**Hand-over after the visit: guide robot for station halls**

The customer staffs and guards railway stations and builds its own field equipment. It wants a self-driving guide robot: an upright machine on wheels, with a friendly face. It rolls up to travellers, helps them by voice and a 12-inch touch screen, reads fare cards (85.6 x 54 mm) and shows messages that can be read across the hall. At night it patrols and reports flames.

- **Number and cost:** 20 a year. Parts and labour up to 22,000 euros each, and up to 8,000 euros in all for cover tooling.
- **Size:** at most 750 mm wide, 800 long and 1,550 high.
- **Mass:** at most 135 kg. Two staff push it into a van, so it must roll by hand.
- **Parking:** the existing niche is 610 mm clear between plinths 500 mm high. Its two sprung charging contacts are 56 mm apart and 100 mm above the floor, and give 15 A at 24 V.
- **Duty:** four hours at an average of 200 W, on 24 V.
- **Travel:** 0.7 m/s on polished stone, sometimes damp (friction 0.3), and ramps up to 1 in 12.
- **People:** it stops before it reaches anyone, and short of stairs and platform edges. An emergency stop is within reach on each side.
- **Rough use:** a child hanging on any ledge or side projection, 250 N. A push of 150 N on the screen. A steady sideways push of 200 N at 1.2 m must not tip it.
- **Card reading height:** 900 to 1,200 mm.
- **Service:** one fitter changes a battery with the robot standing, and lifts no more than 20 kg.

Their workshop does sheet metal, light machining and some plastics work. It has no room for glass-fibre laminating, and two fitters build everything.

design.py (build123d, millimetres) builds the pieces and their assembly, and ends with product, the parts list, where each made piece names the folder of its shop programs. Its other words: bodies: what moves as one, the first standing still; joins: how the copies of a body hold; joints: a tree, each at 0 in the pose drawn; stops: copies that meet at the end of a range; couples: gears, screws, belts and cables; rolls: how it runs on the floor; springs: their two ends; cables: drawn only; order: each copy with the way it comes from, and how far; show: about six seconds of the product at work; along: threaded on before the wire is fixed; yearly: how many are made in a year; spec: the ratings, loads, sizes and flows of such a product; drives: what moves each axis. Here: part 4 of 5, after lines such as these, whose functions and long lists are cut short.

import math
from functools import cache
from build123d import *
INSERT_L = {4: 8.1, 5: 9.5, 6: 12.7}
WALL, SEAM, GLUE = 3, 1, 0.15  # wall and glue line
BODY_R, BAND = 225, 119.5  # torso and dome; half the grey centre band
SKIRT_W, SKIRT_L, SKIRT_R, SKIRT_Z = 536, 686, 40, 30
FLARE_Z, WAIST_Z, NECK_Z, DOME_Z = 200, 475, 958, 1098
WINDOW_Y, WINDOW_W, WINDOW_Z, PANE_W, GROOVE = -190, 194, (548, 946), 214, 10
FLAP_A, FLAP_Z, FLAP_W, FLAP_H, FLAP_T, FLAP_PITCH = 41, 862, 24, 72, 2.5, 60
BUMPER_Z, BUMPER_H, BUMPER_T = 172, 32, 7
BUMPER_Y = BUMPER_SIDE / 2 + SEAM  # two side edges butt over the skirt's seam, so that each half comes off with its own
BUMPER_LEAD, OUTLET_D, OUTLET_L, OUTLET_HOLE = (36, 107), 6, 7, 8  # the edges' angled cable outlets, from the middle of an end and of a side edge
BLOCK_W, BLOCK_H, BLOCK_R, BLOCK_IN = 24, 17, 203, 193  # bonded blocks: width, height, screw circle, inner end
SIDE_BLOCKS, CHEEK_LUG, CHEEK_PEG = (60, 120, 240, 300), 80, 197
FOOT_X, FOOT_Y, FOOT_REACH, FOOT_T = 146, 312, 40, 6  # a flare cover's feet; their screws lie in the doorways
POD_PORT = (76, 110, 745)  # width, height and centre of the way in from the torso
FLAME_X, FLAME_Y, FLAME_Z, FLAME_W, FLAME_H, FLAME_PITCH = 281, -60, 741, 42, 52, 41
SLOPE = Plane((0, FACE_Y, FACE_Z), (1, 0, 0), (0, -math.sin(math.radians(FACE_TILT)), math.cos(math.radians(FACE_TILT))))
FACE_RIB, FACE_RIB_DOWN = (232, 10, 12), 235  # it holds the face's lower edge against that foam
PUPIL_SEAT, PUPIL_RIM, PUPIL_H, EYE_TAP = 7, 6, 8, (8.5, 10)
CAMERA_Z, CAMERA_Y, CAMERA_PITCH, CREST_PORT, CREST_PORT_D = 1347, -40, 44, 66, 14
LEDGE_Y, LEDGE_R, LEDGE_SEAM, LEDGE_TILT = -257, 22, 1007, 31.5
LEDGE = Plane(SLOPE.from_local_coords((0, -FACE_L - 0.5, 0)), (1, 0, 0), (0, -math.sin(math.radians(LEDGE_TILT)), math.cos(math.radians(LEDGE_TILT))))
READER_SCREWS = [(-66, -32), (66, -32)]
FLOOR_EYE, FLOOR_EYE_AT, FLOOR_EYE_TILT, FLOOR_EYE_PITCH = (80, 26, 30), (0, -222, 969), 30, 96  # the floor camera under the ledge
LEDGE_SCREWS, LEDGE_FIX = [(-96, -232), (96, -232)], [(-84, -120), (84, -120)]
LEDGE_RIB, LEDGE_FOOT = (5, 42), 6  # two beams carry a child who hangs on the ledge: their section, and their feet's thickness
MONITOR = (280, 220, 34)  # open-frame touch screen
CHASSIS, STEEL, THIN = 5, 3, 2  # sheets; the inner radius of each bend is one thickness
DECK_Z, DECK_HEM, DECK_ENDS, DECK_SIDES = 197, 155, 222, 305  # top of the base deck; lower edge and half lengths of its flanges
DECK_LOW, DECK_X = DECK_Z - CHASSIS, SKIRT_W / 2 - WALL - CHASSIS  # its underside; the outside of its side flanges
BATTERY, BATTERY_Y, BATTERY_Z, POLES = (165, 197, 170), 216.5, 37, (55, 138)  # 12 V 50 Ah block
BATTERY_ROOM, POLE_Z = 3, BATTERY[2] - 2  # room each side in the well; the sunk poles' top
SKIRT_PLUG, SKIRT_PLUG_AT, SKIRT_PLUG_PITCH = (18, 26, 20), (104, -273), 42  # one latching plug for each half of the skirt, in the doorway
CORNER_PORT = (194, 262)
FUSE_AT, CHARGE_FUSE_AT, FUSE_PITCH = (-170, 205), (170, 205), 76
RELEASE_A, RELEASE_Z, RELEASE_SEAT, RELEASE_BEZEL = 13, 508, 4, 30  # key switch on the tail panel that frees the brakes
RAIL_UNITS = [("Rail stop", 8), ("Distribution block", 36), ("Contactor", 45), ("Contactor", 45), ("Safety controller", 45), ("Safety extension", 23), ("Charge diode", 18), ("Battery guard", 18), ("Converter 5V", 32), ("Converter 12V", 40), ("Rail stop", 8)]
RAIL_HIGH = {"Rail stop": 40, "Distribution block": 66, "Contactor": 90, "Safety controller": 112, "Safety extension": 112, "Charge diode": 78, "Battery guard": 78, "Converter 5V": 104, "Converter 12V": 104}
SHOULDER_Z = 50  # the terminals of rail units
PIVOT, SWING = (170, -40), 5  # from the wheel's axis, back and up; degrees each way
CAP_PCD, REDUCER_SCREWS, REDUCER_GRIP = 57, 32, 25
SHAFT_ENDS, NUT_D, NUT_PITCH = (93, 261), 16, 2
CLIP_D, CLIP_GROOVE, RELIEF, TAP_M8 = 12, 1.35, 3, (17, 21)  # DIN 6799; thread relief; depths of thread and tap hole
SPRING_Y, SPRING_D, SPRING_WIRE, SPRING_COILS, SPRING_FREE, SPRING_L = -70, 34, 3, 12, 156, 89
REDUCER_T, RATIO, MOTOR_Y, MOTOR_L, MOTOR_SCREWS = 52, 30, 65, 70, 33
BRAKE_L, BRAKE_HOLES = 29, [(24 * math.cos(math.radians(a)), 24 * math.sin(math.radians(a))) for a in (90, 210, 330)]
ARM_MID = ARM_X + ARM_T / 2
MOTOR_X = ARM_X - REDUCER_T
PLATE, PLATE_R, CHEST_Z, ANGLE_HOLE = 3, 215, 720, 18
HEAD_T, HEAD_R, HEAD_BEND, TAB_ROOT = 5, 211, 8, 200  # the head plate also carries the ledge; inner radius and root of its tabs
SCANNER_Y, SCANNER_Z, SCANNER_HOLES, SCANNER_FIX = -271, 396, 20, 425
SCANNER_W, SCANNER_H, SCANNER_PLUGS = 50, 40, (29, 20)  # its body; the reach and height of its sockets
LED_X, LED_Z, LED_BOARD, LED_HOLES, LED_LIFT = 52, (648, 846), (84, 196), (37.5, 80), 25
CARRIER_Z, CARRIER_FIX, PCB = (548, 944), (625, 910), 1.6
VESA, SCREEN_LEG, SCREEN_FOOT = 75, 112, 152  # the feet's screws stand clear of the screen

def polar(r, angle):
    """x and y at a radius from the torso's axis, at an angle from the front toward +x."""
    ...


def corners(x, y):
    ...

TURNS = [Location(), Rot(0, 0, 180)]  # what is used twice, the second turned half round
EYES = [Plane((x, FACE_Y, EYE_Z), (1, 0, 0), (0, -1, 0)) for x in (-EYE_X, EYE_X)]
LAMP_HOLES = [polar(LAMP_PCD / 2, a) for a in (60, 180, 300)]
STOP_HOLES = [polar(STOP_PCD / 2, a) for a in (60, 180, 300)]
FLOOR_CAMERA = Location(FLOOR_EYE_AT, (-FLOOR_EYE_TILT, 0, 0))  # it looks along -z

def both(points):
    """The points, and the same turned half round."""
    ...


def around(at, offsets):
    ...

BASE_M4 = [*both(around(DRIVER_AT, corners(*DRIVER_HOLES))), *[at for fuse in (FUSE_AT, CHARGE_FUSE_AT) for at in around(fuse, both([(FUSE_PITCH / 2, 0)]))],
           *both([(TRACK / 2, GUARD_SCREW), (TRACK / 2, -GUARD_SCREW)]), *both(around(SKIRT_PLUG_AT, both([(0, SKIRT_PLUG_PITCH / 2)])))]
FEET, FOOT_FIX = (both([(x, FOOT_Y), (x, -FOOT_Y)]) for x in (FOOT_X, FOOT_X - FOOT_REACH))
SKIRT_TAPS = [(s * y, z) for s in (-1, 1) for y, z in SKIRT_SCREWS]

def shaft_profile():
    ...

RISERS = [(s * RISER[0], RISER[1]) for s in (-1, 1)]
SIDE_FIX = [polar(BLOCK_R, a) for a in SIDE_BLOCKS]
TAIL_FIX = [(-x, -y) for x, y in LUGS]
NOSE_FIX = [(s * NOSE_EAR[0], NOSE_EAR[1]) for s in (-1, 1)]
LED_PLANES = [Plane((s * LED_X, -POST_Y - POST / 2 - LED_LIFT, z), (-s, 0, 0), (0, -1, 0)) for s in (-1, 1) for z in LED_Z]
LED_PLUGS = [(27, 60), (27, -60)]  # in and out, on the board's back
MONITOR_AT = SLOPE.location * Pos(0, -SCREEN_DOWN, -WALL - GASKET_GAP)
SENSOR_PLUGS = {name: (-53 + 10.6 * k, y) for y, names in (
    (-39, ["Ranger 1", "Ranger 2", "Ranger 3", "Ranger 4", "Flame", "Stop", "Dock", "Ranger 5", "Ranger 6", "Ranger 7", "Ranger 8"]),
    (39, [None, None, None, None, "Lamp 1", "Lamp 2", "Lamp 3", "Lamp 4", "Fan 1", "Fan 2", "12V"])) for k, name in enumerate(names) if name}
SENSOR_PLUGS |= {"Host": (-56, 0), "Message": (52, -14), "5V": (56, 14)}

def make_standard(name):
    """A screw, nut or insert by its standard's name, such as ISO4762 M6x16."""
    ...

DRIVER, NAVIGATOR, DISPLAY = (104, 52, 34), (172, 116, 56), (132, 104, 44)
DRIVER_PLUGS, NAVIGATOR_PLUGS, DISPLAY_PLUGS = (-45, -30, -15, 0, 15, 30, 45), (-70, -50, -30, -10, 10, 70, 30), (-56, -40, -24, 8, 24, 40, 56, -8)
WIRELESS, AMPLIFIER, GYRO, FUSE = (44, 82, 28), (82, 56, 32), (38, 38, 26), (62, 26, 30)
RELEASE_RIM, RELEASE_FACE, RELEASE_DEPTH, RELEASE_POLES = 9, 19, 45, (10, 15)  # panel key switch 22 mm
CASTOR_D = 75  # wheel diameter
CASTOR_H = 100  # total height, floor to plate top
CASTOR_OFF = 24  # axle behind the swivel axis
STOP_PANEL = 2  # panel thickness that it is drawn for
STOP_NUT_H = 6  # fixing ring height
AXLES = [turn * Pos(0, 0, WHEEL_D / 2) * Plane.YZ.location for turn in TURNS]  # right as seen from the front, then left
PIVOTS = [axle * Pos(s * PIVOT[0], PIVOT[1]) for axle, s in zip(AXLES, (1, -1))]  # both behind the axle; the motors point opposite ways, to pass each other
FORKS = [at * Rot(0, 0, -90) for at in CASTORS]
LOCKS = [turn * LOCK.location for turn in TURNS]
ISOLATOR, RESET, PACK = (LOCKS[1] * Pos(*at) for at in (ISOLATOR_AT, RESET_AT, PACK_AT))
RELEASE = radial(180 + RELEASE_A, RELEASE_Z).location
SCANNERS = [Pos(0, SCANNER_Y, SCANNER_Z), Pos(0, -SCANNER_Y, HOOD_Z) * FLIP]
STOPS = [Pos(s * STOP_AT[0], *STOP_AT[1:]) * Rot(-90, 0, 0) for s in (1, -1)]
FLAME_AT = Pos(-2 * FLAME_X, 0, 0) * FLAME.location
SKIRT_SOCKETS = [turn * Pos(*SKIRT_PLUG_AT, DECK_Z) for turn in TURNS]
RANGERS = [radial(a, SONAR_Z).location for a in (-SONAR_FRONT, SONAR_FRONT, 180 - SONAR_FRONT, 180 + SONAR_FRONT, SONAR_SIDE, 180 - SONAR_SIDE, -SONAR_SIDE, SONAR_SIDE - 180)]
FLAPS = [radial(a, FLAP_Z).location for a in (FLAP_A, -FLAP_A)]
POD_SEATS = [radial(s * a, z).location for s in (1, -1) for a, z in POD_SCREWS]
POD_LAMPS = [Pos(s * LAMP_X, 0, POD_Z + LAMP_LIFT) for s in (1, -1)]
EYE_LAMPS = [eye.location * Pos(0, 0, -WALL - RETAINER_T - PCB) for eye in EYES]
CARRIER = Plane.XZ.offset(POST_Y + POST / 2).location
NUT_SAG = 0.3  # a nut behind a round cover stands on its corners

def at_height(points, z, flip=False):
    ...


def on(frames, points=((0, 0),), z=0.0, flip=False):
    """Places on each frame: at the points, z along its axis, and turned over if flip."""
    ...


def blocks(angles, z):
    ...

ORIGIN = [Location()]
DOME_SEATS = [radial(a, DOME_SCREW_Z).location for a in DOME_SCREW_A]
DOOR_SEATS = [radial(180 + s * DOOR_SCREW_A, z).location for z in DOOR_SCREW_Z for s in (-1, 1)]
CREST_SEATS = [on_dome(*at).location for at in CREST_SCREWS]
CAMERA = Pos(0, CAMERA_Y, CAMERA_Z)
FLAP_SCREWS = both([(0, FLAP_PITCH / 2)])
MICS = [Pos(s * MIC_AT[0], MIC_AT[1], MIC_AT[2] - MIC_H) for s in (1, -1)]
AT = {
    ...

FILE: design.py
    "Foot screw": at_height(FOOT_FIX, DECK_Z + FOOT_T),
    "Waist block": TURNS,
    "Front battery door": ORIGIN,
    "Rear battery door": TURNS[1:],
    "Lock barrel": LOCKS,
    "Lock plug": LOCKS,
    "Lock nut": on(LOCKS, z=-WALL, flip=True),
    "Nose panel": ORIGIN,
    "Tail panel": TURNS[1:],
    "Tail insert": on(DOOR_SEATS[:2], z=-WALL - 0.1),
    "Panel screw": at_height(TAIL_FIX, WAIST_Z + 8),
    "Nose screw": on([CARRIER], NOSE_FIX, THIN + 6),
    "Ranger": RANGERS,
    "Isolator body": [ISOLATOR],
    "Isolator knob": [ISOLATOR],
    "Isolator nut": on([ISOLATOR], z=-WALL, flip=True),
    "Reset body": [RESET],
    "Reset button": [RESET],
    "Pack socket": [PACK],
    "Release head": [RELEASE],
    "Release lock": [RELEASE],
    "Release nut": on([RELEASE], z=-RELEASE_SEAT, flip=True),
    "Release contacts": [RELEASE],
    "Panel nut": [*on(RANGERS, z=-WALL - NUT_SAG, flip=True), *on([RESET, PACK], z=-WALL, flip=True)],
    # torso and pods
    "Right side": ORIGIN,
    "Left side": ORIGIN,
    "Shell block": [*blocks(SIDE_BLOCKS, WAIST_Z), *blocks(SIDE_BLOCKS, NECK_Z - HEAD_T - BLOCK_H)],
    "Side insert": [*at_height(SIDE_FIX, WAIST_Z, True), *at_height(SIDE_FIX, NECK_Z - HEAD_T)],
    "Side screw": [*at_height(SIDE_FIX, WAIST_Z - PLATE, True), *at_height(SIDE_FIX, NECK_Z)],
    "Port cover": FLAPS,
    "Port screw": on(FLAPS, FLAP_SCREWS, FLAP_T - 1),
    "Port insert": on(FLAPS, FLAP_SCREWS),
    "Right pod": ORIGIN,
    "Left pod": ORIGIN,
    "Pod insert": on(POD_SEATS, flip=True),
    "Pod washer": on(POD_SEATS, z=-WALL - 0.18, flip=True),
    "Pod screw": on(POD_SEATS, z=-WALL - 0.18 - 1.6, flip=True),
    "Pod cap": TURNS,
    "Lamp board": [*POD_LAMPS, *EYE_LAMPS],
    "Lamp insert": on(POD_LAMPS, LAMP_HOLES),
    "Lamp screw": on(POD_LAMPS, LAMP_HOLES, PCB),
    "Microphone can": MICS,
    "Microphone cloth": MICS,
    "Microphone board": MICS,
    "Microphone terminals": MICS,
    "Stop insert": on(STOPS, STOP_HOLES, -WALL),
    "Stop plate": on(STOPS, z=-WALL),
    "Stop plate screw": on(STOPS, STOP_HOLES),
    "Stop button body": STOPS,
    "Stop button head": STOPS,
    "Stop button nut": on(STOPS, z=STOP_PANEL - WALL),
    "Stop button contacts": STOPS,
    "Flame sensor": [FLAME_AT],
    "Flame sensor insert": on([FLAME_AT], both([(0, FLAME_PITCH / 2)])),
    "Flame sensor screw": on([FLAME_AT], both([(0, FLAME_PITCH / 2)]), 3),
    "Window surround": ORIGIN,
    "Window": ORIGIN,
    "Rear door": TURNS[1:],
    "Door screw": DOOR_SEATS,
    # head
    "Ledge bottom": ORIGIN,
    "Window foam": at_height([(0, WINDOW_Y + WALL)], NECK_Z, True),
    "Ledge foot screw": at_height(LEDGE_FIX, NECK_Z + LEDGE_FOOT),
    "Floor camera": [FLOOR_CAMERA],
    "Floor camera insert": on([FLOOR_CAMERA], both([(FLOOR_EYE_PITCH / 2, 0)]), 12),
    "Floor camera screw": on([FLOOR_CAMERA], both([(FLOOR_EYE_PITCH / 2, 0)]), 14),
    "Ledge top": ORIGIN,
    "Ledge insert": at_height(LEDGE_SCREWS, LEDGE_SEAM, True),
    "Ledge screw": at_height(LEDGE_SCREWS, LEDGE_SEAM - 5, True),
    "Card reader": [LEDGE.location],
    "Reader insert": on([LEDGE.location], READER_SCREWS, -9, True),
    "Reader screw": on([LEDGE.location], READER_SCREWS, -11, True),
    "Dome": ORIGIN,
    "Right cheek": ORIGIN,
    "Left cheek": ORIGIN,
    "Head screw": DOME_SEATS,
    "Face panel": ORIGIN,
    "Face rib": on([SLOPE.location], [(0, -FACE_RIB_DOWN)], -WALL, True),
    "Visor": ORIGIN,
    "Eye ring": [eye.location for eye in EYES],
    "Pupil": on([eye.location for eye in EYES], z=PUPIL_SEAT),
    "Eye retainer": on(EYE_LAMPS, z=PCB),
    "Eye screw": on(EYE_LAMPS, LAMP_HOLES, flip=True),
    "Crest": ORIGIN,
    "Crest insert": [*on(CREST_SEATS, flip=True), *on([CAMERA], both([(CAMERA_PITCH / 2, 0)]), flip=True)],
    "Crest screw": on(CREST_SEATS, z=-WALL - 0.02, flip=True),
    "Camera": [CAMERA],
    "Camera screw": on([CAMERA], both([(CAMERA_PITCH / 2, 0)]), -2, True),
}

STANDARD = {  # fasteners by their use
    "ISO4762 M3x8": ["Scanner screw", "Flame sensor screw"], "ISO4762 M3x16": ["Eye screw"], "ISO4762 M3x35": ["Brake screw"], "ISO4762 M4x12": ["Ledge screw"],
    "ISO4762 M4x35": ["Fan screw"], "ISO4762 M5x14": ["Panel screw", "Ledge foot screw", "Foot screw"], "ISO4762 M5x16": ["Motor screw"],
    "ISO4762 M6x16": ["Fork screw", "Clamp screw"], "ISO4762 M6x35": ["Reducer screw"], "ISO4762 M8x16": ["Rod screw"], "ISO4762 M8x20": ["Post screw"],
    "ISO7380 M3x6": ["Sensor board screw", "LED board screw", "Lamp screw", "Reader screw", "Camera screw", "Floor camera screw", "Port screw"], "ISO7380 M3x8": ["Speaker screw", "Crest screw", "Stop plate screw"],
    "ISO7380 M4x8": ["Waist screw", "Chest screw", "Screen screw"], "ISO7380 M4x10": ["Cap screw", "Base screw", "Speaker bracket screw"], "ISO7380 M4x20": ["Charging block screw", "Drop sensor screw"],
    "ISO7380 M5x8": ["Skirt screw"], "ISO7380 M5x10": ["Rail screw", "Screen bracket screw"], "ISO7380 M5x12": ["Door screw", "Head screw", "Side screw", "Nose screw"],
    "ISO7380 M6x10": ["Slot screw", "Angle screw"], "ISO7380 M6x16": ["Pod screw"], "ISO10642 M3x6": ["Edge screw"], "ISO10642 M4x25": ["Contact screw"], "ISO10642 M5x16": ["Side plate screw"], "ISO4017 M8x20": ["Castor bolt"],
    "ISO4032 M3": ["Speaker nut"], "ISO4032 M4": ["Drop sensor nut"], "ISO10511 M4": ["Charging nut"], "ISO10511 M8": ["Castor nut", "Buffer nut"], "ISO10511 M16": ["Wheel nut"],
    "CLINCH M4": ["Base nut M4", "Waist nut M4", "Chest nut", "Fan nut", "Head nut M4"], "CLINCH M5": ["Base nut M5", "Waist nut M5", "Head nut M5", "Carrier nut"], "CLINCH M6": ["Base nut M6"],
    "STANDOFF M3x10": ["Sensor standoff"], "STANDOFF M3x25": ["LED standoff"],
    "INSERT M3x3": ["Port insert", "Edge insert"], "INSERT M3x5": ["Flame sensor insert", "Lamp insert", "Reader insert", "Crest insert", "Stop insert", "Floor camera insert"],
}
SIZE = {name: size for size, names in STANDARD.items() for name in names}


def copies(name, shape=None):
    shape = shape or make_standard(SIZE[name])
    return [place * shape for place in AT[name]]


def every(*names):
    return [f"{name}-{k + 1}" for name in names for k in range(len(AT[name]))]


def some(name, *numbers):
    return [f"{name}-{k}" for k in numbers]


def share(k, *names, of=2):
    """The copies of each piece that belong to the k-th of several like groups."""
    return [copy for name in names for copy in every(name)[k * len(AT[name]) // of : (k + 1) * len(AT[name]) // of]]


def place_of(copy):
    name, _, number = copy.rpartition("-")
    return AT[name][int(number) - 1]


def point(place, x=0.0, y=0.0, z=0.0):
    return [round(v, 3) for v in (place * Pos(x, y, z)).position]


def way(place, x=0.0, y=0.0, z=1.0):
    return [round(v, 5) + 0.0 for v in (place * Pos(x, y, z)).position - place.position]


def made(name, material, finish, **more):
    return {name: {"folder": name.lower().replace(" ", "_"), "material": material, "finish": finish, **more}}


def bought(unit, *parts):
    """The parts of a bought unit: name, material, finish, grams and, if it has any, threads."""
    return {name: {"bought": unit, "material": material, "finish": finish, "grams": grams, **({"threads": threads[0]} if threads else {})} for name, material, finish, grams, *threads in parts}


def threads(d, pitch, points, start, end, male=False):
    return [{"male": male, "d": d, "pitch": pitch, "from": [x, y, start], "to": [x, y, end]} for x, y in points]


WHITE, GREY, FRAME, BLACK, ZINC = "#eceeee paint", "#4e5665 paint", "#33363b paint", "black plastic", "zinc steel"
S235, AL, SHEET_AL, CENTRE = "mild steel S235", "aluminium 6061-T6", "aluminium 5052-H32", [(0, 0)]

PIECES = {name: {"bought": size} for name, size in SIZE.items()}
for names, material, finish in (
    (["Base deck", "Battery well", "Castor bracket"], S235, FRAME),
    (["Battery clamp", "Wheel guard", "Bearing cap", "Scanner bracket", "Screen bracket", "Speaker bracket"], S235, ZINC),
    (["Swing arm", "Mirrored swing arm", "Pivot fork"], AL, "anodised aluminium"),
    (["Post"], "aluminium 6063-T6", "aluminium"),
    (["Waist deck", "Chest deck", "Head plate", "LED carrier", "Window rail", "Fan plate"], SHEET_AL, "aluminium"),
    (["Wheel shaft", "Pivot pin", "Inner spacer", "Outer spacer", "Spring rod"], "steel C45", "blackened steel"),
    (["Spring"], "spring steel", "blackened steel"),
    (["Spring seat", "Charging block"], "acetal (POM)", BLACK),
    (["Rebound ring"], "rubber NR", "black rubber"),
    (["Charging plate"], "copper", "nickel"),
    (["Front skirt", "Rear skirt", "Flare cover", "Right side", "Left side", "Dome", "Face panel"], "ABS", WHITE),
    (["Window surround", "Rear door"], "ABS", GREY),
    (["Foot block", "Waist block", "Shell block"], "ABS", "white plastic"),
    (["Stop plate"], "ABS", "yellow plastic"),
    (["Right cheek", "Left cheek", "Crest", "Ledge top", "Ledge bottom", "Port cover"], "PA12", WHITE),
    (["Nose panel", "Tail panel", "Front battery door", "Rear battery door", "Right pod", "Left pod"], "PA12", GREY),
    (["Window"], "acrylic", "#15181a plastic"),  # smoked sheet, through which the LED columns shine
    (["Pod cap"], "acrylic", "#c9cfdf plastic"),  # opal sheet, lit from inside
    (["Eye ring"], "acrylic", "#3f8fcb plastic"),  # translucent, lit from behind
    (["Pupil"], "acrylic", "#0b1218 plastic"),
    (["Visor", "Eye retainer"], "acrylic", "clear"),
    (["Sensor board", "Lamp board"], "FR4", "green plastic"),
    (["LED board"], "FR4", BLACK),
    (["Side plate"], S235, ZINC),
    (["Face rib"], "ABS", "white plastic"),
    (["Screen gasket", "Speaker gasket"], "foam", "black foam"),  # soft closed-cell sheet, self-adhesive
):
    for name in names:
        PIECES |= made(name, material, finish)
PIECES["Wheel shaft"]["threads"] = threads(NUT_D, NUT_PITCH, CENTRE, SHAFT_ENDS[1], shaft_profile()[-3][1] + RELIEF, True)
PIECES["Side plate"]["threads"] = [{"male": False, "d": 5, "pitch": 0.8, "from": [DECK_X + CHASSIS, *at], "to": [DECK_X, *at]} for at in SKIRT_TAPS]
PIECES |= {"Bearing inner ring": {"bought": "BEARING 6204"}, "Bearing outer ring": {"bought": "BEARING 6204"}, "Pivot clip": {"bought": "DIN6799 12"}, "Wheel washer": {"bought": "ISO7089 M16"}}
for unit in (
    bought("swivel castor, top plate 77 x 67, 75 x 25 polyurethane, offset 24, 75 kg", ("Castor plate", ZINC, ZINC, 153), ("Castor fork", ZINC, ZINC, 194), ("Castor wheel", "rubber", "grey", 87)),
    bought("drive wheel 200 x 40, polyurethane on an aluminium hub, bore 20 with keyway, 200 kg", ("Wheel hub", "aluminium", "aluminium", 930), ("Tyre", "rubber", "dark grey rubber", 410)),
    bought("parallel-shaft reducer gearbox 30:1, hollow output 20, 17 N m rated, 34 N m peak, sealed and greased",
           ("Reducer case", "aluminium", "dark grey paint", 1150, [*threads(6, 1, corners(REDUCER_SCREWS, REDUCER_SCREWS), REDUCER_T, REDUCER_T - 13), *threads(5, 0.8, around((MOTOR_Y, 0), corners(MOTOR_SCREWS, MOTOR_SCREWS)), 0, 11)]),
           ("Reducer output", "steel", "steel", 750), ("Reducer input", "steel", "steel", 350)),
    bought("brushless motor 80 frame, 24 V 200 W, 0.64 N m at 3000 rpm, 1.3 N m peak, Hall sensors, rear shaft, with its plug",
           ("Motor case", "steel", "black paint", 1350, threads(3, 0.5, [(-x, -y) for x, y in BRAKE_HOLES], -MOTOR_L, 8 - MOTOR_L)), ("Motor rotor", "steel", "steel", 560)),
    bought("spring-applied brake 0.6 N m, 24 V, bore 8, 56 x 29", ("Brake body", S235, ZINC, 254), ("Brake plate", S235, "grey steel", 51), ("Brake disc", "steel", "black", 25)),
    bought("incremental encoder 38 mm, 1000 lines, 5 V, hollow shaft 8 with clamp", ("Encoder case", "aluminium", BLACK, 70), ("Encoder disc", "steel", "steel", 15)),
    bought("parallel key DIN6885 A 6 x 6 x 28, steel C45", ("Key", "steel C45", "steel", 7.5)),
    bought("flanged plain bush 16 x 18 x 12, flange 24, plastic", ("Bush", "PA6", "dark grey plastic", 1.2)),
    bought("shaft circlip DIN 471 20 x 1.2, groove 19 x 1.3", ("Shaft circlip", "spring steel", "blackened spring steel", 1.3)),
    bought("dowel pin ISO 8734 8 m6 x 16, hardened", ("Dowel", "steel", "steel", 6.3)),
    bought("heat-set brass insert M4 x 8.1, knurl 6.3, for a 5.6 hole", ("Ledge insert", "brass", "brass", 1, threads(4, 0.7, CENTRE, 0, -INSERT_L[4]))),
    *[bought("heat-set brass insert M5 x 9.5, knurl 7.1, for a 6.4 hole", (name, "brass", "brass", 1.3, threads(5, 0.8, CENTRE, 0, -INSERT_L[5]))) for name in ("Side insert", "Tail insert")],
    bought("heat-set brass insert M6 x 12.7, knurl 8.7, for an 8 hole", ("Pod insert", "brass", "brass", 2.7, threads(6, 1, CENTRE, 0, -INSERT_L[6]))),
    bought("brass spacer sleeve 7 x 4.3 x 11, tinned", ("Contact sleeve", "brass", "tin", 2.2)),
    bought("large washer ISO7093 M4, 12 x 1, tinned brass", ("Charging washer", "brass", "tin", 0.8)),
    bought("self-adhesive EPDM foam strip 150 x 20 x 10", ("Battery pad", "EPDM foam", "black foam", 5)),
    bought("self-adhesive EPDM foam strip 120 x 14 x 5", ("Battery liner", "EPDM foam", "black foam", 1)),
    bought("self-adhesive EPDM foam strip 200 x 6 x 3", ("Window foam", "EPDM foam", "black foam", 0.6)),
    bought("mudguard washer M8, 30 x 2, zinc steel", ("Rod washer", "steel", ZINC, 10)),
    bought("large or penny washer ISO7093 M6, 18 x 1.6, zinc steel", ("Pod washer", "steel", ZINC, 2.8)),
    bought("rubber bump stop 30 x 20 with M8 stud", ("Buffer", "rubber", "black rubber", 38, threads(8, 1.25, CENTRE, 0, 16, True))),
    bought("rubber grommet for a 38 mm hole, bore 32, 3 mm panel", ("Grommet", "rubber", "black rubber", 4)),
    bought("rubber grommet for a 38 mm hole, bore 32, 5 mm panel", ("Deep grommet", "rubber", "black rubber", 5)),
    bought("hammer nut for profile 30, slot 8, M6, steel", ("Slot nut", "mild steel", ZINC, 3.2, threads(6, 1, CENTRE, 1.6, -4.2))),
    bought("gusset angle 30 x 30 for profile 30, one leg tapped M6", ("Angle", "aluminium", "aluminium", 23, threads(6, 1, [(0, ANGLE_HOLE)], 0, -6))),
    bought("sealed lead-acid battery 12 V 50 Ah, 197 x 165 x 170 over its sunk M6 poles, with carrying strap", ("Battery", "ABS", "dark grey plastic", 15000)),
    bought("top-hat rail 35 x 7.5, 348 long", ("Rail", "steel", ZINC, 123)),
    bought("end clamp for 35 mm rail", ("Rail stop", "PA6", "grey plastic", 12)),
    bought("fused distribution block 24 V 63 A, six ways, rail clip", ("Distribution block", "PA6", "grey plastic", 180)),
    bought("two-pole contactor 40 A DC, coil 24 V with suppressor, NC mirror contact, rail clip", ("Contactor", "PA6", "light grey plastic", 430)),
    bought("configurable safety controller 24 V, 20 inputs for contacts, edges, sensors and speed, 4 safe outputs, manual or automatic restart for each, rail clip", ("Safety controller", "PA6", "yellow plastic", 260)),
    bought("extension for the safety controller, fed by its bus, 12 inputs, 8 safe outputs 24 V, one volt-free signal relay, rail clip", ("Safety extension", "PA6", "yellow plastic", 140)),
    bought("ideal-diode module 24 V 20 A with input-present contact, rail clip", ("Charge diode", "PA6", "grey plastic", 110)),
    bought("electronic circuit protector 24 V 15 A, three outputs, low-battery cut-off at 21 V, on again at 25 V, rail clip", ("Battery guard", "PA6", "grey plastic", 120)),
    bought("DC converter 24 V to 5 V, 3 A, current-limited, rail clip", ("Converter 5V", "aluminium", "aluminium", 240)),
    bought("DC converter 24 V to 12 V, 15 A, eight fused outputs, rail clip", ("Converter 12V", "aluminium", "aluminium", 560)),
    bought("brushless servo driver 24 V, 15 A, 30 A peak, CAN, logic supply of its own, safe-stop input, brake output 24 V 1 A with 24 V release input", ("Motor driver", "aluminium", "blue paint", 320)),
    bought("bolt-down fuse 50 A 32 V in a covered holder", ("Main fuse", "PA6", BLACK, 70)),
    bought("bolt-down fuse 20 A 32 V in a covered holder", ("Charge fuse", "PA6", BLACK, 70)),
    bought("keyed socket on a screw-down foot, 2 poles 25 A and 4 poles 5 A", ("Skirt socket", "PA6", "grey plastic", 22)),
    bought("keyed latching plug with side entry, 2 poles 25 A and 4 poles 5 A", ("Skirt plug", "PA6", "grey plastic", 20)),
    bought("battery isolator switch 100 A 48 V, quarter turn, for a 30 mm hole", ("Isolator body", "PA6", BLACK, 110, threads(30, 1.5, CENTRE, 0, -40, True)), ("Isolator knob", "PA6", "red plastic", 12)),
    bought("hex lock nut M30x1.5, 36 across flats, 4 high", ("Isolator nut", "PA6", BLACK, 3, threads(30, 1.5, CENTRE, 0, 4))),
    bought("push button 16 mm, momentary, 1 NO, 24 V 2 A", ("Reset body", "stainless steel 304", "steel", 14, threads(16, 1, CENTRE, 0, -26, True)), ("Reset button", "PA6", "blue plastic", 1)),
    bought("panel socket 16 mm, 2 poles 24 V 5 A, with a break contact that its plug opens", ("Pack socket", "PA6", BLACK, 9, threads(16, 1, CENTRE, 0, -24, True))),
    bought("key switch for a 22.3 hole, key withdrawn, two maintained positions, 1 NO + 1 NC, 10 A", ("Release head", "PA6", BLACK, 12, threads(22, 1.5, CENTRE, -2, -16, True)), ("Release lock", "zinc alloy", "chrome", 18),
           ("Release nut", "PA6", "grey plastic", 2.5, threads(22, 1.5, CENTRE, 0, 5)), ("Release contacts", "PA6", "grey plastic", 31)),
    bought("infrared floor-drop sensor 24 V, background suppression 40 to 300 mm, output on while it sees the floor", ("Drop sensor", "ABS", BLACK, 25)),
    bought("laser scanner 240 degrees, 12 V 3 W, Ethernet, switched protective fields and protective output", ("Scanner", "PC", BLACK, 160, threads(3, 0.5, corners(SCANNER_HOLES, SCANNER_HOLES), 0, 7))),
    bought("time-of-flight safety camera 70 x 40 degrees, 24 V 5 W, switched fields for drops and obstacles, protective output", ("Floor camera", "aluminium", "black paint", 130)),
    bought("fanless navigation computer 12 V 40 W, Ethernet, USB, CAN and RS-232", ("Navigation computer", "aluminium", "black paint", 1900)),
    bought("fanless display computer 12 V 25 W", ("Display computer", "aluminium", "black paint", 1000)),
    bought("gyro and inertial unit, USB 5 V", ("Gyro", "aluminium", "black paint", 80)),
    bought("wireless LAN unit 12 V 4 W with aerial", ("Wireless unit", "aluminium", "grey paint", 220)),
    bought("USB audio amplifier 12 V, 2 x 5 W, two microphone inputs", ("Amplifier", "aluminium", "black paint", 200)),
    bought("axial fan 80 x 80 x 25, 12 V 2 W, 64 m3/h", ("Fan frame", "PBT-GF30", BLACK, 44), ("Fan rotor", "PBT-GF30", "dark grey plastic", 30)),
    bought("plastic finger guard 80 x 80 x 5, holes 71.5, gaps 7", ("Fan guard", "PA6", BLACK, 12)),
    bought("full-range loudspeaker 52 x 52 x 32, 8 ohm, 5 W", ("Speaker frame", ZINC, ZINC, 67), ("Speaker magnet", "hard ferrite", "black ferrite", 37), ("Speaker cone", "paper", "black paper", 1.4),
           ("Speaker terminals", "tinned brass on fibre board", "tin", 0.4)),
    bought("open-frame touch screen 12.1 inch, 12 V 12 W, VESA 75", ("Screen case", "steel", "black paint", 1900, threads(4, 0.7, corners(VESA / 2, VESA / 2), -MONITOR[2], 8 - MONITOR[2])), ("Screen glass", "glass", "#1b2238 plastic", 380)),
    bought("pressure-sensitive safety edge 448 x 32, two channels, through-wired, snap-on foot", ("End bumper", "rubber EPDM", "#2a3140 rubber", 110)),
    bought("pressure-sensitive safety edge 294 x 32, two channels, through-wired, snap-on foot", ("Side bumper", "rubber EPDM", "#2a3140 rubber", 72)),
    bought("mounting rail 22 x 3 for a safety edge, 436 long, countersunk", ("End rail", "aluminium", "aluminium", 74)),
    bought("mounting rail 22 x 3 for a safety edge, 282 long, countersunk", ("Side rail", "aluminium", "aluminium", 48)),
    bought("cam lock 19 x 16, cam 35, 2 keys, keyed alike", ("Lock barrel", "zinc die-cast", "chrome", 17.6, threads(19, 1, CENTRE, 0, -16, True)), ("Lock plug", "zinc die-cast", "chrome", 22.5)),
    bought("hex lock nut M19x1, 22 across flats, 2.5 high", ("Lock nut", "steel", ZINC, 3, threads(19, 1, CENTRE, 0, 2.5))),
    bought("ultrasonic ranger M16, 5 V, analogue output", ("Ranger", "PBT-GF30", BLACK, 14, threads(16, 1, CENTRE, 0, -22, True))),
    bought("hex lock nut M16x1, 19 across flats, 2.5 high", ("Panel nut", "PA6", BLACK, 1, threads(16, 1, CENTRE, 0, 2.5))),
    bought("emergency stop button 22 mm, 40 mm head, twist release, 2 NC", ("Stop button body", "PA6", "yellow plastic", 14, threads(22, 1.5, CENTRE, -0.5, -13, True)), ("Stop button head", "PA6", "red plastic", 14),
           ("Stop button nut", "PA6", "grey plastic", 4, threads(22, 1.5, CENTRE, -STOP_PANEL - STOP_NUT_H, -STOP_PANEL)), ("Stop button contacts", "PA6", "grey plastic", 28)),
    bought("electret microphone capsule 9.7 x 4.5, solder pads, -44 dB", ("Microphone can", "aluminium", "aluminium", 0.39), ("Microphone cloth", "polyester cloth", "black", 0.0025),
           ("Microphone board", "glass epoxy board", "green", 0.195), ("Microphone terminals", "tinned copper", "tin", 0.007)),
    bought("ultraviolet flame sensor 5 V", ("Flame sensor", "ABS", BLACK, 45)),
    bought("fare card reader, contactless pad and ticket slot, USB 5 V", ("Card reader", "ABS", BLACK, 90)),
    bought("wide-angle camera, USB 5 V", ("Camera", "ABS", BLACK, 35)),
):
    PIECES |= unit
PIECES["Shaft circlip"]["flexible"] = PIECES["Grommet"]["flexible"] = PIECES["Deep grommet"]["flexible"] = PIECES["Speaker cone"]["flexible"] = True

# ---------------------------------------------------------------- what moves

HANDS, QUARTERS, DOORS = ("right", "left"), ("front left", "front right", "rear right", "rear left"), ("front", "rear")
ARMS = every("Swing arm", "Mirrored swing arm")
BODIES, JOINTS, STOPS_AT, COUPLES, DRIVES, COILS = {"frame": ["Base deck-1"]}, [], [], [], [], []
for k, (hand, axle) in enumerate(zip(HANDS, AXLES)):
    arm, wheel, rotor, stop, lock = f"{hand} arm", f"{hand} wheel", f"{hand} rotor", f"{hand} stop button", f"{DOORS[k]} lock"
    BODIES[arm] = [ARMS[k]] + share(k, "Bush", "Bearing outer ring", "Outer spacer", "Bearing cap", "Cap screw", "Reducer case", "Reducer screw", "Motor case", "Motor screw", "Brake body", "Brake plate", "Encoder case", "Brake screw")
    BODIES[wheel] = share(k, "Wheel shaft", "Bearing inner ring", "Inner spacer", "Key", "Reducer output", "Shaft circlip", "Wheel hub", "Tyre", "Wheel washer", "Wheel nut")
    BODIES[rotor] = share(k, "Motor rotor", "Reducer input", "Brake disc", "Encoder disc")
    BODIES[stop], BODIES[lock] = share(k, "Stop button head"), share(k, "Lock plug")
    JOINTS += [
        # On a level floor the arm stands at 0; it reaches -SWING only where the floor falls away under its wheel.
        {"name": arm, "type": "hinge", "on": "frame", "moves": arm, "at": point(PIVOTS[k], z=ARM_MID), "axis": [-1, 0, 0], "range": [-SWING, SWING]},
        {"name": wheel, "type": "hinge", "on": arm, "moves": wheel, "at": point(axle, z=ARM_MID), "axis": [1, 0, 0]},
        {"name": rotor, "type": "hinge", "on": arm, "moves": rotor, "at": point(axle, -MOTOR_Y, 0, MOTOR_X - MOTOR_L / 2), "axis": [1, 0, 0]},
        {"name": stop, "type": "slide", "on": "frame", "moves": stop, "at": point(STOPS[k]), "axis": way(STOPS[k], z=-1), "range": [0, 5], "holds_by": share(k, "Stop button body", "Stop button head")},
        {"name": lock, "type": "hinge", "on": "frame", "moves": lock, "at": point(LOCKS[k]), "axis": way(LOCKS[k]), "range": [0, 90], "holds_by": share(k, "Lock barrel", "Lock plug")}]
    STOPS_AT += [{"joint": arm, "at": SWING, "between": [ARMS[k], f"Buffer-{k + 1}"]}, {"joint": arm, "at": -SWING, "between": [ARMS[k], f"Rebound ring-{k + 1}"]}]
    COUPLES.append({"follows": rotor, "drive": wheel, "ratio": -RATIO, "between": share(k, "Reducer input", "Reducer output"), "unit": True})
    DRIVES.append({"joint": wheel, "by": share(k, "Motor case", "Motor rotor"), "rated": 15, "peak": 30, "speed": 600, "brake": True})  # 0.64 N m x 30 x 80%; 3000 rpm / 30
    COILS.append({"copy": f"Spring-{k + 1}", "from": ["frame", point(AT["Spring"][k], z=SPRING_L)], "to": [arm, point(AT["Spring"][k])]})
for k, (quarter, fork) in enumerate(zip(QUARTERS, FORKS)):
    swivel, roller = f"{quarter} swivel", f"{quarter} castor"
    BODIES[swivel], BODIES[roller] = share(k, "Castor fork", of=4), share(k, "Castor wheel", of=4)
    JOINTS += [{"name": swivel, "type": "hinge", "on": "frame", "moves": swivel, "at": point(fork), "axis": [0, 0, 1]},
               {"name": roller, "type": "hinge", "on": swivel, "moves": roller, "at": point(fork, -CASTOR_OFF, 0, CASTOR_D / 2 - CASTOR_H), "axis": [1, 0, 0]}]
BODIES |= {"isolator": ["Isolator knob-1"], "reset button": ["Reset button-1"], "brake release": ["Release lock-1"]}
JOINTS += [{"name": "isolator", "type": "hinge", "on": "frame", "moves": "isolator", "at": point(ISOLATOR), "axis": way(ISOLATOR), "range": [0, 90], "holds_by": every("Isolator body", "Isolator knob")},
           {"name": "brake release", "type": "hinge", "on": "frame", "moves": "brake release", "at": point(RELEASE), "axis": way(RELEASE), "range": [-90, 0], "holds_by": every("Release head", "Release lock")},
           # The reset button does not stay pressed: the spring inside it holds it out
           {"name": "reset button", "type": "slide", "on": "frame", "moves": "reset button", "at": point(RESET), "axis": way(RESET, z=-1), "range": [0, 2], "holds_by": every("Reset body", "Reset button")}]


def joined(some_copies, others, kind):
    """Each copy with the one of the others whose share it is in."""
    return [[copy, others[k * len(others) // len(some_copies)], kind] for k, copy in enumerate(some_copies)]


DECK_NUTS, BRACKET_NUTS, BLOCKS = every("Base nut M4")[: len(BASE_M4)], every("Base nut M4")[len(BASE_M4) :], every("Shell block")
SKIRTS = every("Front skirt", "Rear skirt")
SIDES, PODS, CHEEKS = every("Right side", "Left side"), every("Right pod", "Left pod"), every("Right cheek", "Left cheek")
ON_RAIL = [every(name)[sum(unit[0] == name for unit in RAIL_UNITS[:k])] for k, (name, _) in enumerate(RAIL_UNITS)]
JOINS = [
    *joined(every("Battery well", "Castor bracket"), ["Base deck-1"], "weld"),  # stitched MIG fillets, in a jig
    *joined([*DECK_NUTS, *every("Base nut M5", "Base nut M6", "Dowel")], ["Base deck-1"], "press"),
    *joined(BRACKET_NUTS, some("Castor bracket", 1, 2), "press"),
    *joined(every("Waist nut M4", "Waist nut M5", "Sensor standoff"), ["Waist deck-1"], "press"),
    *joined(every("Chest nut"), ["Chest deck-1"], "press"),
    *joined(every("Head nut M4", "Head nut M5"), ["Head plate-1"], "press"),
    *joined(every("LED standoff", "Carrier nut"), ["LED carrier-1"], "press"),
    *joined(every("Fan nut"), ["Fan plate-1"], "press"),
    *joined(every("Bush"), ARMS, "press"),
    *joined(every("Bearing inner ring"), every("Wheel shaft"), "press"),
    *joined(every("Encoder disc"), every("Motor rotor"), "clamp"),
    *joined(ON_RAIL, ["Rail-1"], "clamp"),  # their own clips
    *joined(every("Battery pad"), every("Battery clamp"), "glue"), *joined(every("Battery liner"), every("Battery well"), "glue"), ["Window foam-1", "Ledge bottom-1", "glue"],  # self-adhesive
    ["Screen gasket-1", "Screen glass-1", "glue"], *joined(every("Speaker gasket"), every("Speaker cone"), "glue"),
    *joined(every("Foot block"), every("Flare cover"), "glue"), ["Face rib-1", "Face panel-1", "glue"],  # solvent cement
    *joined(every("Waist block"), every("Flare cover"), "glue"),
    *joined(BLOCKS[:4], SIDES, "glue"), *joined(BLOCKS[4:], SIDES, "glue"),
    *joined(every("Side insert"), BLOCKS, "press"),  # this and all other inserts are knurled and melted in
    *joined(every("Flame sensor insert"), PODS[1:], "press"),
    *joined(every("Stop insert"), PODS, "press"),
    *joined(every("Port insert"), SIDES, "press"),
    *joined(every("Edge insert"), SKIRTS, "press"),
    *joined(every("Floor camera insert"), ["Ledge bottom-1"], "press"),
    *joined(every("Tail insert"), ["Tail panel-1"], "press"),
    *joined(every("Pod insert"), PODS, "press"), *joined(every("Lamp insert"), PODS, "press"),
    *joined(every("Ledge insert", "Reader insert"), ["Ledge top-1"], "press"),
    *joined(every("Crest insert"), ["Crest-1"], "press"),
    *joined(every("Pod cap"), PODS, "glue"), *joined(every("Microphone can"), PODS, "glue"),  # silicone, which is slit to change a lamp board
    *joined(CHEEKS, ["Dome-1"], "glue"), *joined([*CHEEKS, "Dome-1", "Visor-1"], ["Face panel-1"], "glue"),  # gap-filling two-part acrylic
    *joined(every("Pupil"), every("Eye ring"), "glue"),
    ["Window-1", "Window surround-1", "glue"],
    *joined(every("End bumper", "Side bumper"), every("End rail", "Side rail"), "snap"),
    *joined(every("Skirt plug"), every("Skirt socket"), "snap"),
]

# ---------------------------------------------------------------- cables


def cable(d, colour, path, arm=None, loop=()):
    """A cable along straight runs with rounded corners. From there it may hang in a free loop to a swing arm."""
    path = [Vector(*at) for at in path]
    runs = [b - a for a, b in zip(path, path[1:])]
    marks = [(path[0], runs[0])]
    for corner, before, after in zip(path[1:], runs, runs[1:]):
        reach = BEND * d * math.tan(math.radians(before.get_angle(after)) / 2)
        marks += [(corner - before.normalized() * reach, before), (corner + after.normalized() * reach, after)]
    marks.append((path[-1], runs[-1]))
    return {"d": d, "finish": f"{colour} rubber",
            "through": [[body, [round(v, 2) for v in at], [round(v, 4) for v in Vector(*run).normalized()]] for body, along in (("frame", marks), (arm, loop)) for at, run in along]}


def level(z, *places):
    return [(at[0], at[1], z) for at in places]


def bridge(start, z, *places):
    """Up from a terminal, level over the places, and down into the last of them."""
    return [start, *level(z, start, *places), places[-1]]


def lane(grommet, k):
    """A cable's place in a grommet's bore: ten round its wall, counted from the front toward +x, then three inside."""
    return around(grommet, [polar(11, 36 * k) if k < 10 else polar(4, 120 * k)])[0]


def terminal(unit, x, y):
    return point(place_of(unit), x, y, SHOULDER_Z)


def controller(column, row):
    return terminal("Safety controller-1", 7 * (column - 2.5), (-38, -29, 29, 38)[row])


def extension(column, row):
    return terminal("Safety extension-1", 7 * (column - 1), (-38, -29, 29, 38)[row])


def guard(x, y):
    return terminal("Battery guard-1", x, y)


def corner_riser(sx, sy, x, y, start, end):
    """Through the grommet over the castor on the sides sx and sy; x and y count outward from its middle."""
    return [(sx * (CORNER_PORT[0] + x), sy * (CORNER_PORT[1] + y), z) for z in (start, end)]


def fused_way(x, y):
    return point(place_of("Distribution block-1"), x, y, RAIL_HIGH["Distribution block"])


def driver(k, plug):
    return point(AT["Motor driver"][k], DRIVER_PLUGS[plug], 0, DRIVER[2] + 5)


def release_input(k, y=-4):
    return point(AT["Motor driver"][k], DRIVER_PLUGS[5], y, DRIVER[2] + 5)


def from_key_switch(across, up, k, low, end):
    """From one of its four terminals through the left grommet's lane k, and down from the height low."""
    pole = (across * RELEASE_POLES[0], up * RELEASE_POLES[1])
    start, out = point(RELEASE, *pole, 2 - RELEASE_DEPTH), point(RELEASE, *pole, 3 * across - RELEASE_DEPTH - 14)
    return [start, out, *riser(LEFT, k, out[2], low), *down_to(low, end)]


def into_plug(turn, k, low):
    """The k-th lead of a skirt half, from the height low: up in front of the battery, and over it into the side of the plug."""
    x, y, z = 80 - 6 * k, SKIRT_PLUG_AT[1] - 8 + 4 * k, DECK_Z + SKIRT_PLUG[2] + (6, 13)[k % 2]
    return [point(turn, *at) for at in ((x, -LEAD_Y, low), (x, -LEAD_Y, z), (x, y, z), (SKIRT_PLUG_AT[0] - SKIRT_PLUG[0] / 2, y, z))]


def round_corner(turn, s):
    """From a side edge's outlet along the inside of the skirt, and down to the notch in the battery well."""
    inside, (x, y) = SKIRT_R - WALL - 2, (SKIRT_W / 2 - SKIRT_R, SKIRT_R - SKIRT_L / 2)
    bend = [(x + inside, -BUMPER_Y - BUMPER_LEAD[1] - OUTLET_D / 2), *around((x, y), [(inside, 0), polar(inside, 65), polar(inside, 40)]), (x, y - inside)]
    return [point(turn, s * a, b, z) for a, b, z in (*level(BUMPER_Z, *bend), *level(112, bend[-1], (108, y - inside)))]


def from_socket(k, y, out, z):
    """Out of the side of a skirt's socket, and up to the height z."""
    return [point(SKIRT_SOCKETS[k], *at) for at in ((SKIRT_PLUG[0] / 2, y, 10), (out, y, 10), (out, y, z - DECK_Z))]


def from_scanner(k, x):
    return [point(SCANNERS[k], x, y, SCANNER_PLUGS[1]) for y in (SCANNER_PLUGS[0], 70)]


def sensor(plug):
    return point(place_of("Sensor board-1"), *SENSOR_PLUGS[plug], PCB)


def socket(unit, size, x, z):
    """The way into a socket on a unit's back, from the height z."""
    x, y, low = point(place_of(unit), x, size[1] / 2 + 4, 18)
    return [(x, y + 24 + z - low, z), (x, y + 24, low), (x, y, low)]


def navigator(plug, z):
    return socket("Navigation computer-1", NAVIGATOR, NAVIGATOR_PLUGS[plug], z)


def display(plug, z):
    return socket("Display computer-1", DISPLAY, DISPLAY_PLUGS[plug], z)


def riser(grommet, k, start, end):
    return [*level(start, lane(grommet, k)), *level(end, lane(grommet, k))]


def up_from(start, z, *places):
    return [start, *level(z, start, *places)]


def down_to(z, end):
    return [*level(z, end), end]


def pod_port(s, y, z, inside):
    """Through the torso's wall from a pod, to the distance inside from the robot's middle."""
    return [(s * (BODY_R + 28), y, POD_PORT[2] + z), (s * inside, y, POD_PORT[2] + z)]


BEND = 3.5  # radius of a cable's bends, in diameters
LEAD_Y = BATTERY_Y + BATTERY[1] / 2 + 7  # the skirts' leads pass in front of the batteries
LEFT, RIGHT = RISERS
POLE = {(k, s): point(AT["Battery"][k], s * POLES[0], BATTERY_Y - POLES[1], POLE_Z) for k in (0, 1) for s in (-1, 1)}
FUSE_BOX, CHARGE_BOX, AMP = place_of("Main fuse-1"), place_of("Charge fuse-1"), place_of("Amplifier-1")
TWELVE = [terminal("Converter 12V-1", x, y) for y in (38, 29) for x in (-14, -5, 5, 14)]

# Supply rails
#   24 V battery rail: two 12 V 50 Ah blocks in series, 50 A fuse, isolator, distribution block; single cores of 6 mm2.
#     The block's ways are fused: drives 30 A, battery guard 15 A, brake release 3 A, reset 1 A.
#   24 V guarded rail, 10 A: the battery guard feeds both converters and the safety controller, and cuts them all off at 21 V.
#     The controller passes it on to its extension, the drivers' logic, the drop sensors and the floor camera.
#   24 V drive rail: through both contactors to the two drivers; 2 x 2.5 mm2. Each takes 10 A at the motor's rated torque, and 21 A at its peak for seconds.
#   12 V, 15 A, of which 9.3 A are used: converter to both computers, screen, both scanners, wireless unit, amplifier and sensor board, each on a fused output.
#     The sensor board switches lamps and fans, and makes its own 5 V for rangers and flame sensor.
#   5 V, 3 A: converter through the sensor board to the LED boards, which take 2 A with every dot lit. Its lead is white, and its plug fits no 12 V socket.
#   Charging, 15 A on 2.5 mm2: rear plates, the rear skirt's plug, diode, 20 A fuse, main fuse's outlet. That is the battery's side of the isolator:
#     switched off, the robot charges and all its loads are dead; switched on, it keeps 5 A, and the 33 Ah of a run are back in 4 h.
#     The diode keeps the battery off the plates and needs no supply, so a flat robot charges too. Its contact tells the sensor board that the dock is there.
# Drives: each motor with its Hall sensors, brake and encoder has three cables to the driver of its side, which powers the brake.
#   They are tied above the grommet and hang from it in loops; the motor's is 166 long, over a span of 108 to 133.
#   The drivers hang on the navigation computer's CAN line and report the battery's voltage. A cable from the safety controller brings
#   each its logic supply and safe-stop signal, and takes back its wheel's speed, by which the controller picks the fields and watches the limits:
#   0.8 m/s forward, 0.3 with anything within a metre, 0.2 in reverse, 0.1 for turns beside an obstacle and for docking.
# Protective stop, which clears by itself 2 s after the field is free: both scanners and the floor camera go to the safety extension, and the controller has the
#   drivers brake at 1.5 m/s2. From 0.8 m/s that takes 0.15 s and 335 mm in all; the front fields then reach 600 ahead of the bumper,
#   700 ahead of the castors. The camera sees drops, and what lies under the front scanner's plane, from the bumper on and over the whole width.
#   From 0.2 m/s in reverse it takes 43 mm, and the rear field reaches 300 behind the bumper. In a turn the two scanners' fields cover the corners' circle.
# Emergency stop, latched until the reset button is pressed: two stop buttons, the edges of each skirt half, four drop sensors and the key switch's NC contact.
#   The drivers brake at 2 m/s2; at standstill, or after 0.5 s, the controller drops both contactors and the brakes close. The encoders keep count.
#   It resets only while both contactors' mirror contacts are closed. A half's three edges lie in series in its plug, so a half that is off stops the robot.
#   The front drop sensors look down 80 ahead of the trailing castors. The rear ones' beams meet the floor 119 behind the castors at the least;
#   from 0.2 m/s in reverse the robot stops in 40, and in 70 down a damp ramp.
# Safety controller, 18 of 20 inputs: stop buttons 4, edges 4, drop sensors 4, wheel speeds 4, key, reset. Its 4 outputs: two contactor coils, two safe-stops.
# Safety extension, 7 of 12 inputs: scanners 4, floor camera 2, mirror contacts 1. Of its 8 outputs, two each switch the fields of those three.
#   Its volt-free relay tells the sensor board the stop's state.
# Brake release: the key switch's NO contact has a fused way of its own and feeds both drivers' release inputs, so that the robot can be pushed.
#   That way runs through the pack socket's break contact. A plug there opens it, so that a portable 24 V pack feeds the release and nothing else.
# Sensor board: eight rangers, the flame sensor and the dock's contact in; four lamp boards, two fans and
#   the chain of four LED boards out, whose last outlet stays empty; an RS-232 line to the navigation computer.
# Navigation computer: both scanners, gyro, sensor board, CAN, display computer. Display computer: screen, touch panel, card reader,
#   camera, wireless unit and amplifier, which drives both speakers and takes both microphones.
CABLES = [
    cable(5.5, "red", bridge(POLE[0, 1], 350, POLE[1, -1])),
    cable(5.5, "red", bridge(POLE[1, 1], 250, (-POLES[0], FUSE_AT[1]), point(FUSE_BOX, 22, 0, FUSE[2]))),
    cable(5.5, "red", [*up_from(point(FUSE_BOX, -22, 0, FUSE[2]), 380), point(ISOLATOR, 9, 0, -75), point(ISOLATOR, 9, 0, -52)]),
    cable(5.5, "red", [point(ISOLATOR, -9, 0, -52), point(ISOLATOR, -9, 0, -98), *down_to(386, terminal("Distribution block-1", -9, 34))]),
    cable(3, "yellow", [point(RESET, -4, 0, -26), point(RESET, -4, 0, -60), *down_to(394, controller(1, 0))]),
    cable(3, "red", [point(RESET, 4, 0, -26), point(RESET, 4, 0, -60), *down_to(422, fused_way(-8, 8))]),
    cable(5.5, "black", bridge(POLE[0, -1], 270, terminal("Distribution block-1", -9, -34))),
    cable(6.5, "orange", bridge(terminal("Distribution block-1", 5, -34), 272, terminal("Contactor-1", 14, -34))),
    cable(6.5, "orange", bridge(terminal("Contactor-1", -12, 34), 272, terminal("Contactor-2", -8, 34))),
    cable(6, "orange", bridge(terminal("Contactor-2", -8, -34), 312, driver(0, 0))),
    cable(6, "orange", bridge(terminal("Contactor-2", 10, -39), 272, driver(1, 0))),
    cable(5, "red", bridge(fused_way(10, -16), 330, guard(0, 34))),
    cable(5, "red", bridge(guard(4.5, -29), 278, terminal("Converter 12V-1", 0, -34))),
    cable(4, "red", bridge(guard(-4.5, -38), 266, terminal("Converter 5V-1", 6, -38))),
    cable(3, "red", bridge(guard(-4.5, -29), 262, controller(5, 1))),
    cable(5, "yellow", bridge(controller(1, 2), 320, driver(0, 3))),
    cable(5, "yellow", bridge(controller(5, 0), 320, driver(1, 3))),
    # the key switch: its NC contact in a loop from the safety controller; its NO contact from a fused way, through the pack socket, to one release input, and on to the other
    cable(3, "yellow", from_key_switch(1, 1, 5, 420, controller(0, 0))),
    cable(3, "yellow", from_key_switch(1, -1, 6, 355, controller(0, 1))),
    cable(3, "red", [*from_key_switch(-1, 1, 7, 340, point(PACK, 4, 0, -60)), point(PACK, 4, 0, -24)]),
    cable(4, "red", [point(PACK, -4, 0, -24), point(PACK, -4, 0, -48), (-66, 100, 375), *down_to(375, fused_way(-8, -6))]),  # two cores: the fused way and the block's minus
    cable(3, "red", from_key_switch(-1, -1, 4, 300, release_input(0, 4))),
    cable(3, "red", bridge(release_input(0), 402, release_input(1))),
    # charging: socket, diode, its own fuse, and the main fuse's outlet; the return joins the block's minus bar
    cable(4, "red", [*from_socket(1, 0, 44, 278), *level(278, (-178, 200), (-178, 51), (30, 51)), *down_to(278, terminal("Charge diode-1", -4.5, 38))]),
    cable(4, "black", [*from_socket(1, -8, 60, 262), *level(262, (-186, 236), (-186, 60)), *down_to(262, terminal("Distribution block-1", 9, 34))]),
    cable(4, "red", bridge(terminal("Charge diode-1", 4.5, 38), 266, (100, 62), (178, 62), point(CHARGE_BOX, 22, 0, FUSE[2]))),
    cable(5.5, "red", bridge(point(CHARGE_BOX, -22, 0, FUSE[2]), 286, point(FUSE_BOX, -22, -7, FUSE[2]))),
    cable(3, "black", bridge(terminal("Distribution block-1", 0, 29), 338, terminal("Charge diode-1", 0, -34))),
    # the contactors' coils, then their mirror contacts in series
    cable(3, "yellow", bridge(controller(0, 2), 300, terminal("Contactor-1", 8, 27))),
    cable(3, "yellow", bridge(controller(0, 3), 262, terminal("Contactor-2", 4, 38))),
    cable(3, "yellow", bridge(extension(0, 2), 316, (0, 12), terminal("Contactor-2", 16, -28))),
    cable(3, "yellow", bridge(terminal("Contactor-2", -18, -28), 296, terminal("Contactor-1", 18, 27))),
    cable(4, "violet", bridge(driver(1, 1), 365, driver(0, 2))),
    cable(4, "violet", [*up_from(driver(0, 1), 330), *riser(LEFT, 0, 340, 522), *navigator(0, 522)]),
    cable(5, "red", [*up_from(TWELVE[0], 406), *riser(RIGHT, 9, 406, 525), *navigator(5, 525)]),
    cable(4, "red", [*up_from(TWELVE[1], 292), *riser(RIGHT, 6, 292, 520), *down_to(520, sensor("12V"))]),
    cable(4, "white", [*up_from(terminal("Converter 5V-1", 0, 34), 305), *riser(RIGHT, 7, 305, 510), *down_to(510, sensor("5V"))]),
    cable(5, "red", [*up_from(TWELVE[2], 328), *riser(RIGHT, 0, 328, 785), *display(5, 785)]),
    cable(4, "red", [*up_from(TWELVE[3], 370), *riser(RIGHT, 1, 370, 770), *socket("Wireless unit-1", WIRELESS, 13, 770)]),
    cable(4, "red", [*up_from(TWELVE[4], 400), *riser(RIGHT, 8, 400, 775), *down_to(775, point(AMP, 30, 15, AMPLIFIER[2]))]),
    cable(4, "red", [*up_from(TWELVE[6], 355), *riser(RIGHT, 10, 355, 1030), point(MONITOR_AT, 64, 84, -75), point(MONITOR_AT, 64, 84, -40)]),
    cable(3, "yellow", [*up_from(extension(0, 3), 438), *riser(LEFT, 2, 438, 560), *down_to(560, sensor("Stop"))]),
    cable(3, "grey", [*up_from(terminal("Charge diode-1", -5, 29), 320), *riser(LEFT, 3, 320, 566), *down_to(566, sensor("Dock"))]),
    cable(4, "grey", [*up_from(sensor("Host"), 515, (-66, 80)), *navigator(1, 515)]),
    cable(4, "grey", [*up_from(point(place_of("Gyro-1"), 0, 0, GYRO[2]), 530, (-60, 90)), *navigator(2, 530)]),
    cable(5, "blue", [*navigator(4, 515)[::-1], (10, 66, 610), *riser(LEFT, 1, 610, 780), *display(0, 780)]),
    cable(5, "blue", [*display(6, 738)[:0:-1], *socket("Wireless unit-1", WIRELESS, -13, 738)[1:]]),
    cable(4, "grey", [*display(4, 738)[:0:-1], point(AMP, 0, -45, 18), point(AMP, 0, -AMPLIFIER[1] / 2, 18)]),
    # front scanner, then rear
    *[cable(d, colour, [*from_scanner(0, x), (x, -160, z), *rest]) for d, colour, x, z, rest in (
        (5, "blue", -8, 452, [(-8, 0, 452), *riser(LEFT, 12, 452, 535), *navigator(3, 535)]), (3, "yellow", 0, 448, down_to(448, extension(0, 0))), (4, "red", 8, 456, [(8, -100, 456), *down_to(456, TWELVE[7])]))],
    *[cable(d, colour, [*from_scanner(1, x), *rest]) for d, colour, x, rest in (
        (5, "blue", -8, [(-8, 160, 545), (16, 90, 545), *navigator(6, 530)]), (3, "yellow", 0, [*riser(RIGHT, 5, 530, 440), (50, 130, 440), *down_to(440, extension(2, 3))]), (4, "red", 8, [*riser(RIGHT, 3, 538, 365), *down_to(365, TWELVE[5])]))],
    # head
    cable(6, "black", [point(MONITOR_AT, 45, 84, -40), point(MONITOR_AT, 45, 84, -80), *riser(RIGHT, 9, 1020, 800), *display(3, 800)]),
    cable(4, "grey", [point(MONITOR_AT, 26, 84, -40), point(MONITOR_AT, 26, 84, -75), *riser(LEFT, 8, 1030, 795), *display(2, 795)]),
    cable(4, "grey", [point(CAMERA, 0, 13), point(CAMERA, 0, CREST_PORT - CAMERA_Y), (0, CREST_PORT, 1150), *riser(LEFT, 7, 1060, 788), *display(1, 788)]),
    cable(4, "grey", [point(LEDGE.location, 0, -20, -18), point(LEDGE.location, 0, -20, -70), *level(1000, (0, -120), (0, 40)), *riser(LEFT, 0, 1000, 810), *socket("Display computer-1", DISPLAY, DISPLAY_PLUGS[7], 810)]),
    cable(4, "yellow", [point(FLOOR_CAMERA, -20, 0, FLOOR_EYE[2]), point(FLOOR_CAMERA, -20, 0, 48), *level(1010, (-20, 40)), *riser(LEFT, 10, 1010, 436), *down_to(436, extension(1, 0))]),
    # the chain of LED boards
    cable(4, "grey", [*up_from(sensor("Message"), LED_Z[0] - 60), *[point(LED_PLANES[0].location, *LED_PLUGS[1], z) for z in (-120, 0)]]),
    *[cable(4, "grey", [point(LED_PLANES[k].location, *LED_PLUGS[plug], z) for k, plug, z in ((a, 0, 0), (a, 0, -19), (b, 1, -19), (b, 1, 0))]) for a, b in ((0, 1), (1, 3), (3, 2))],
]
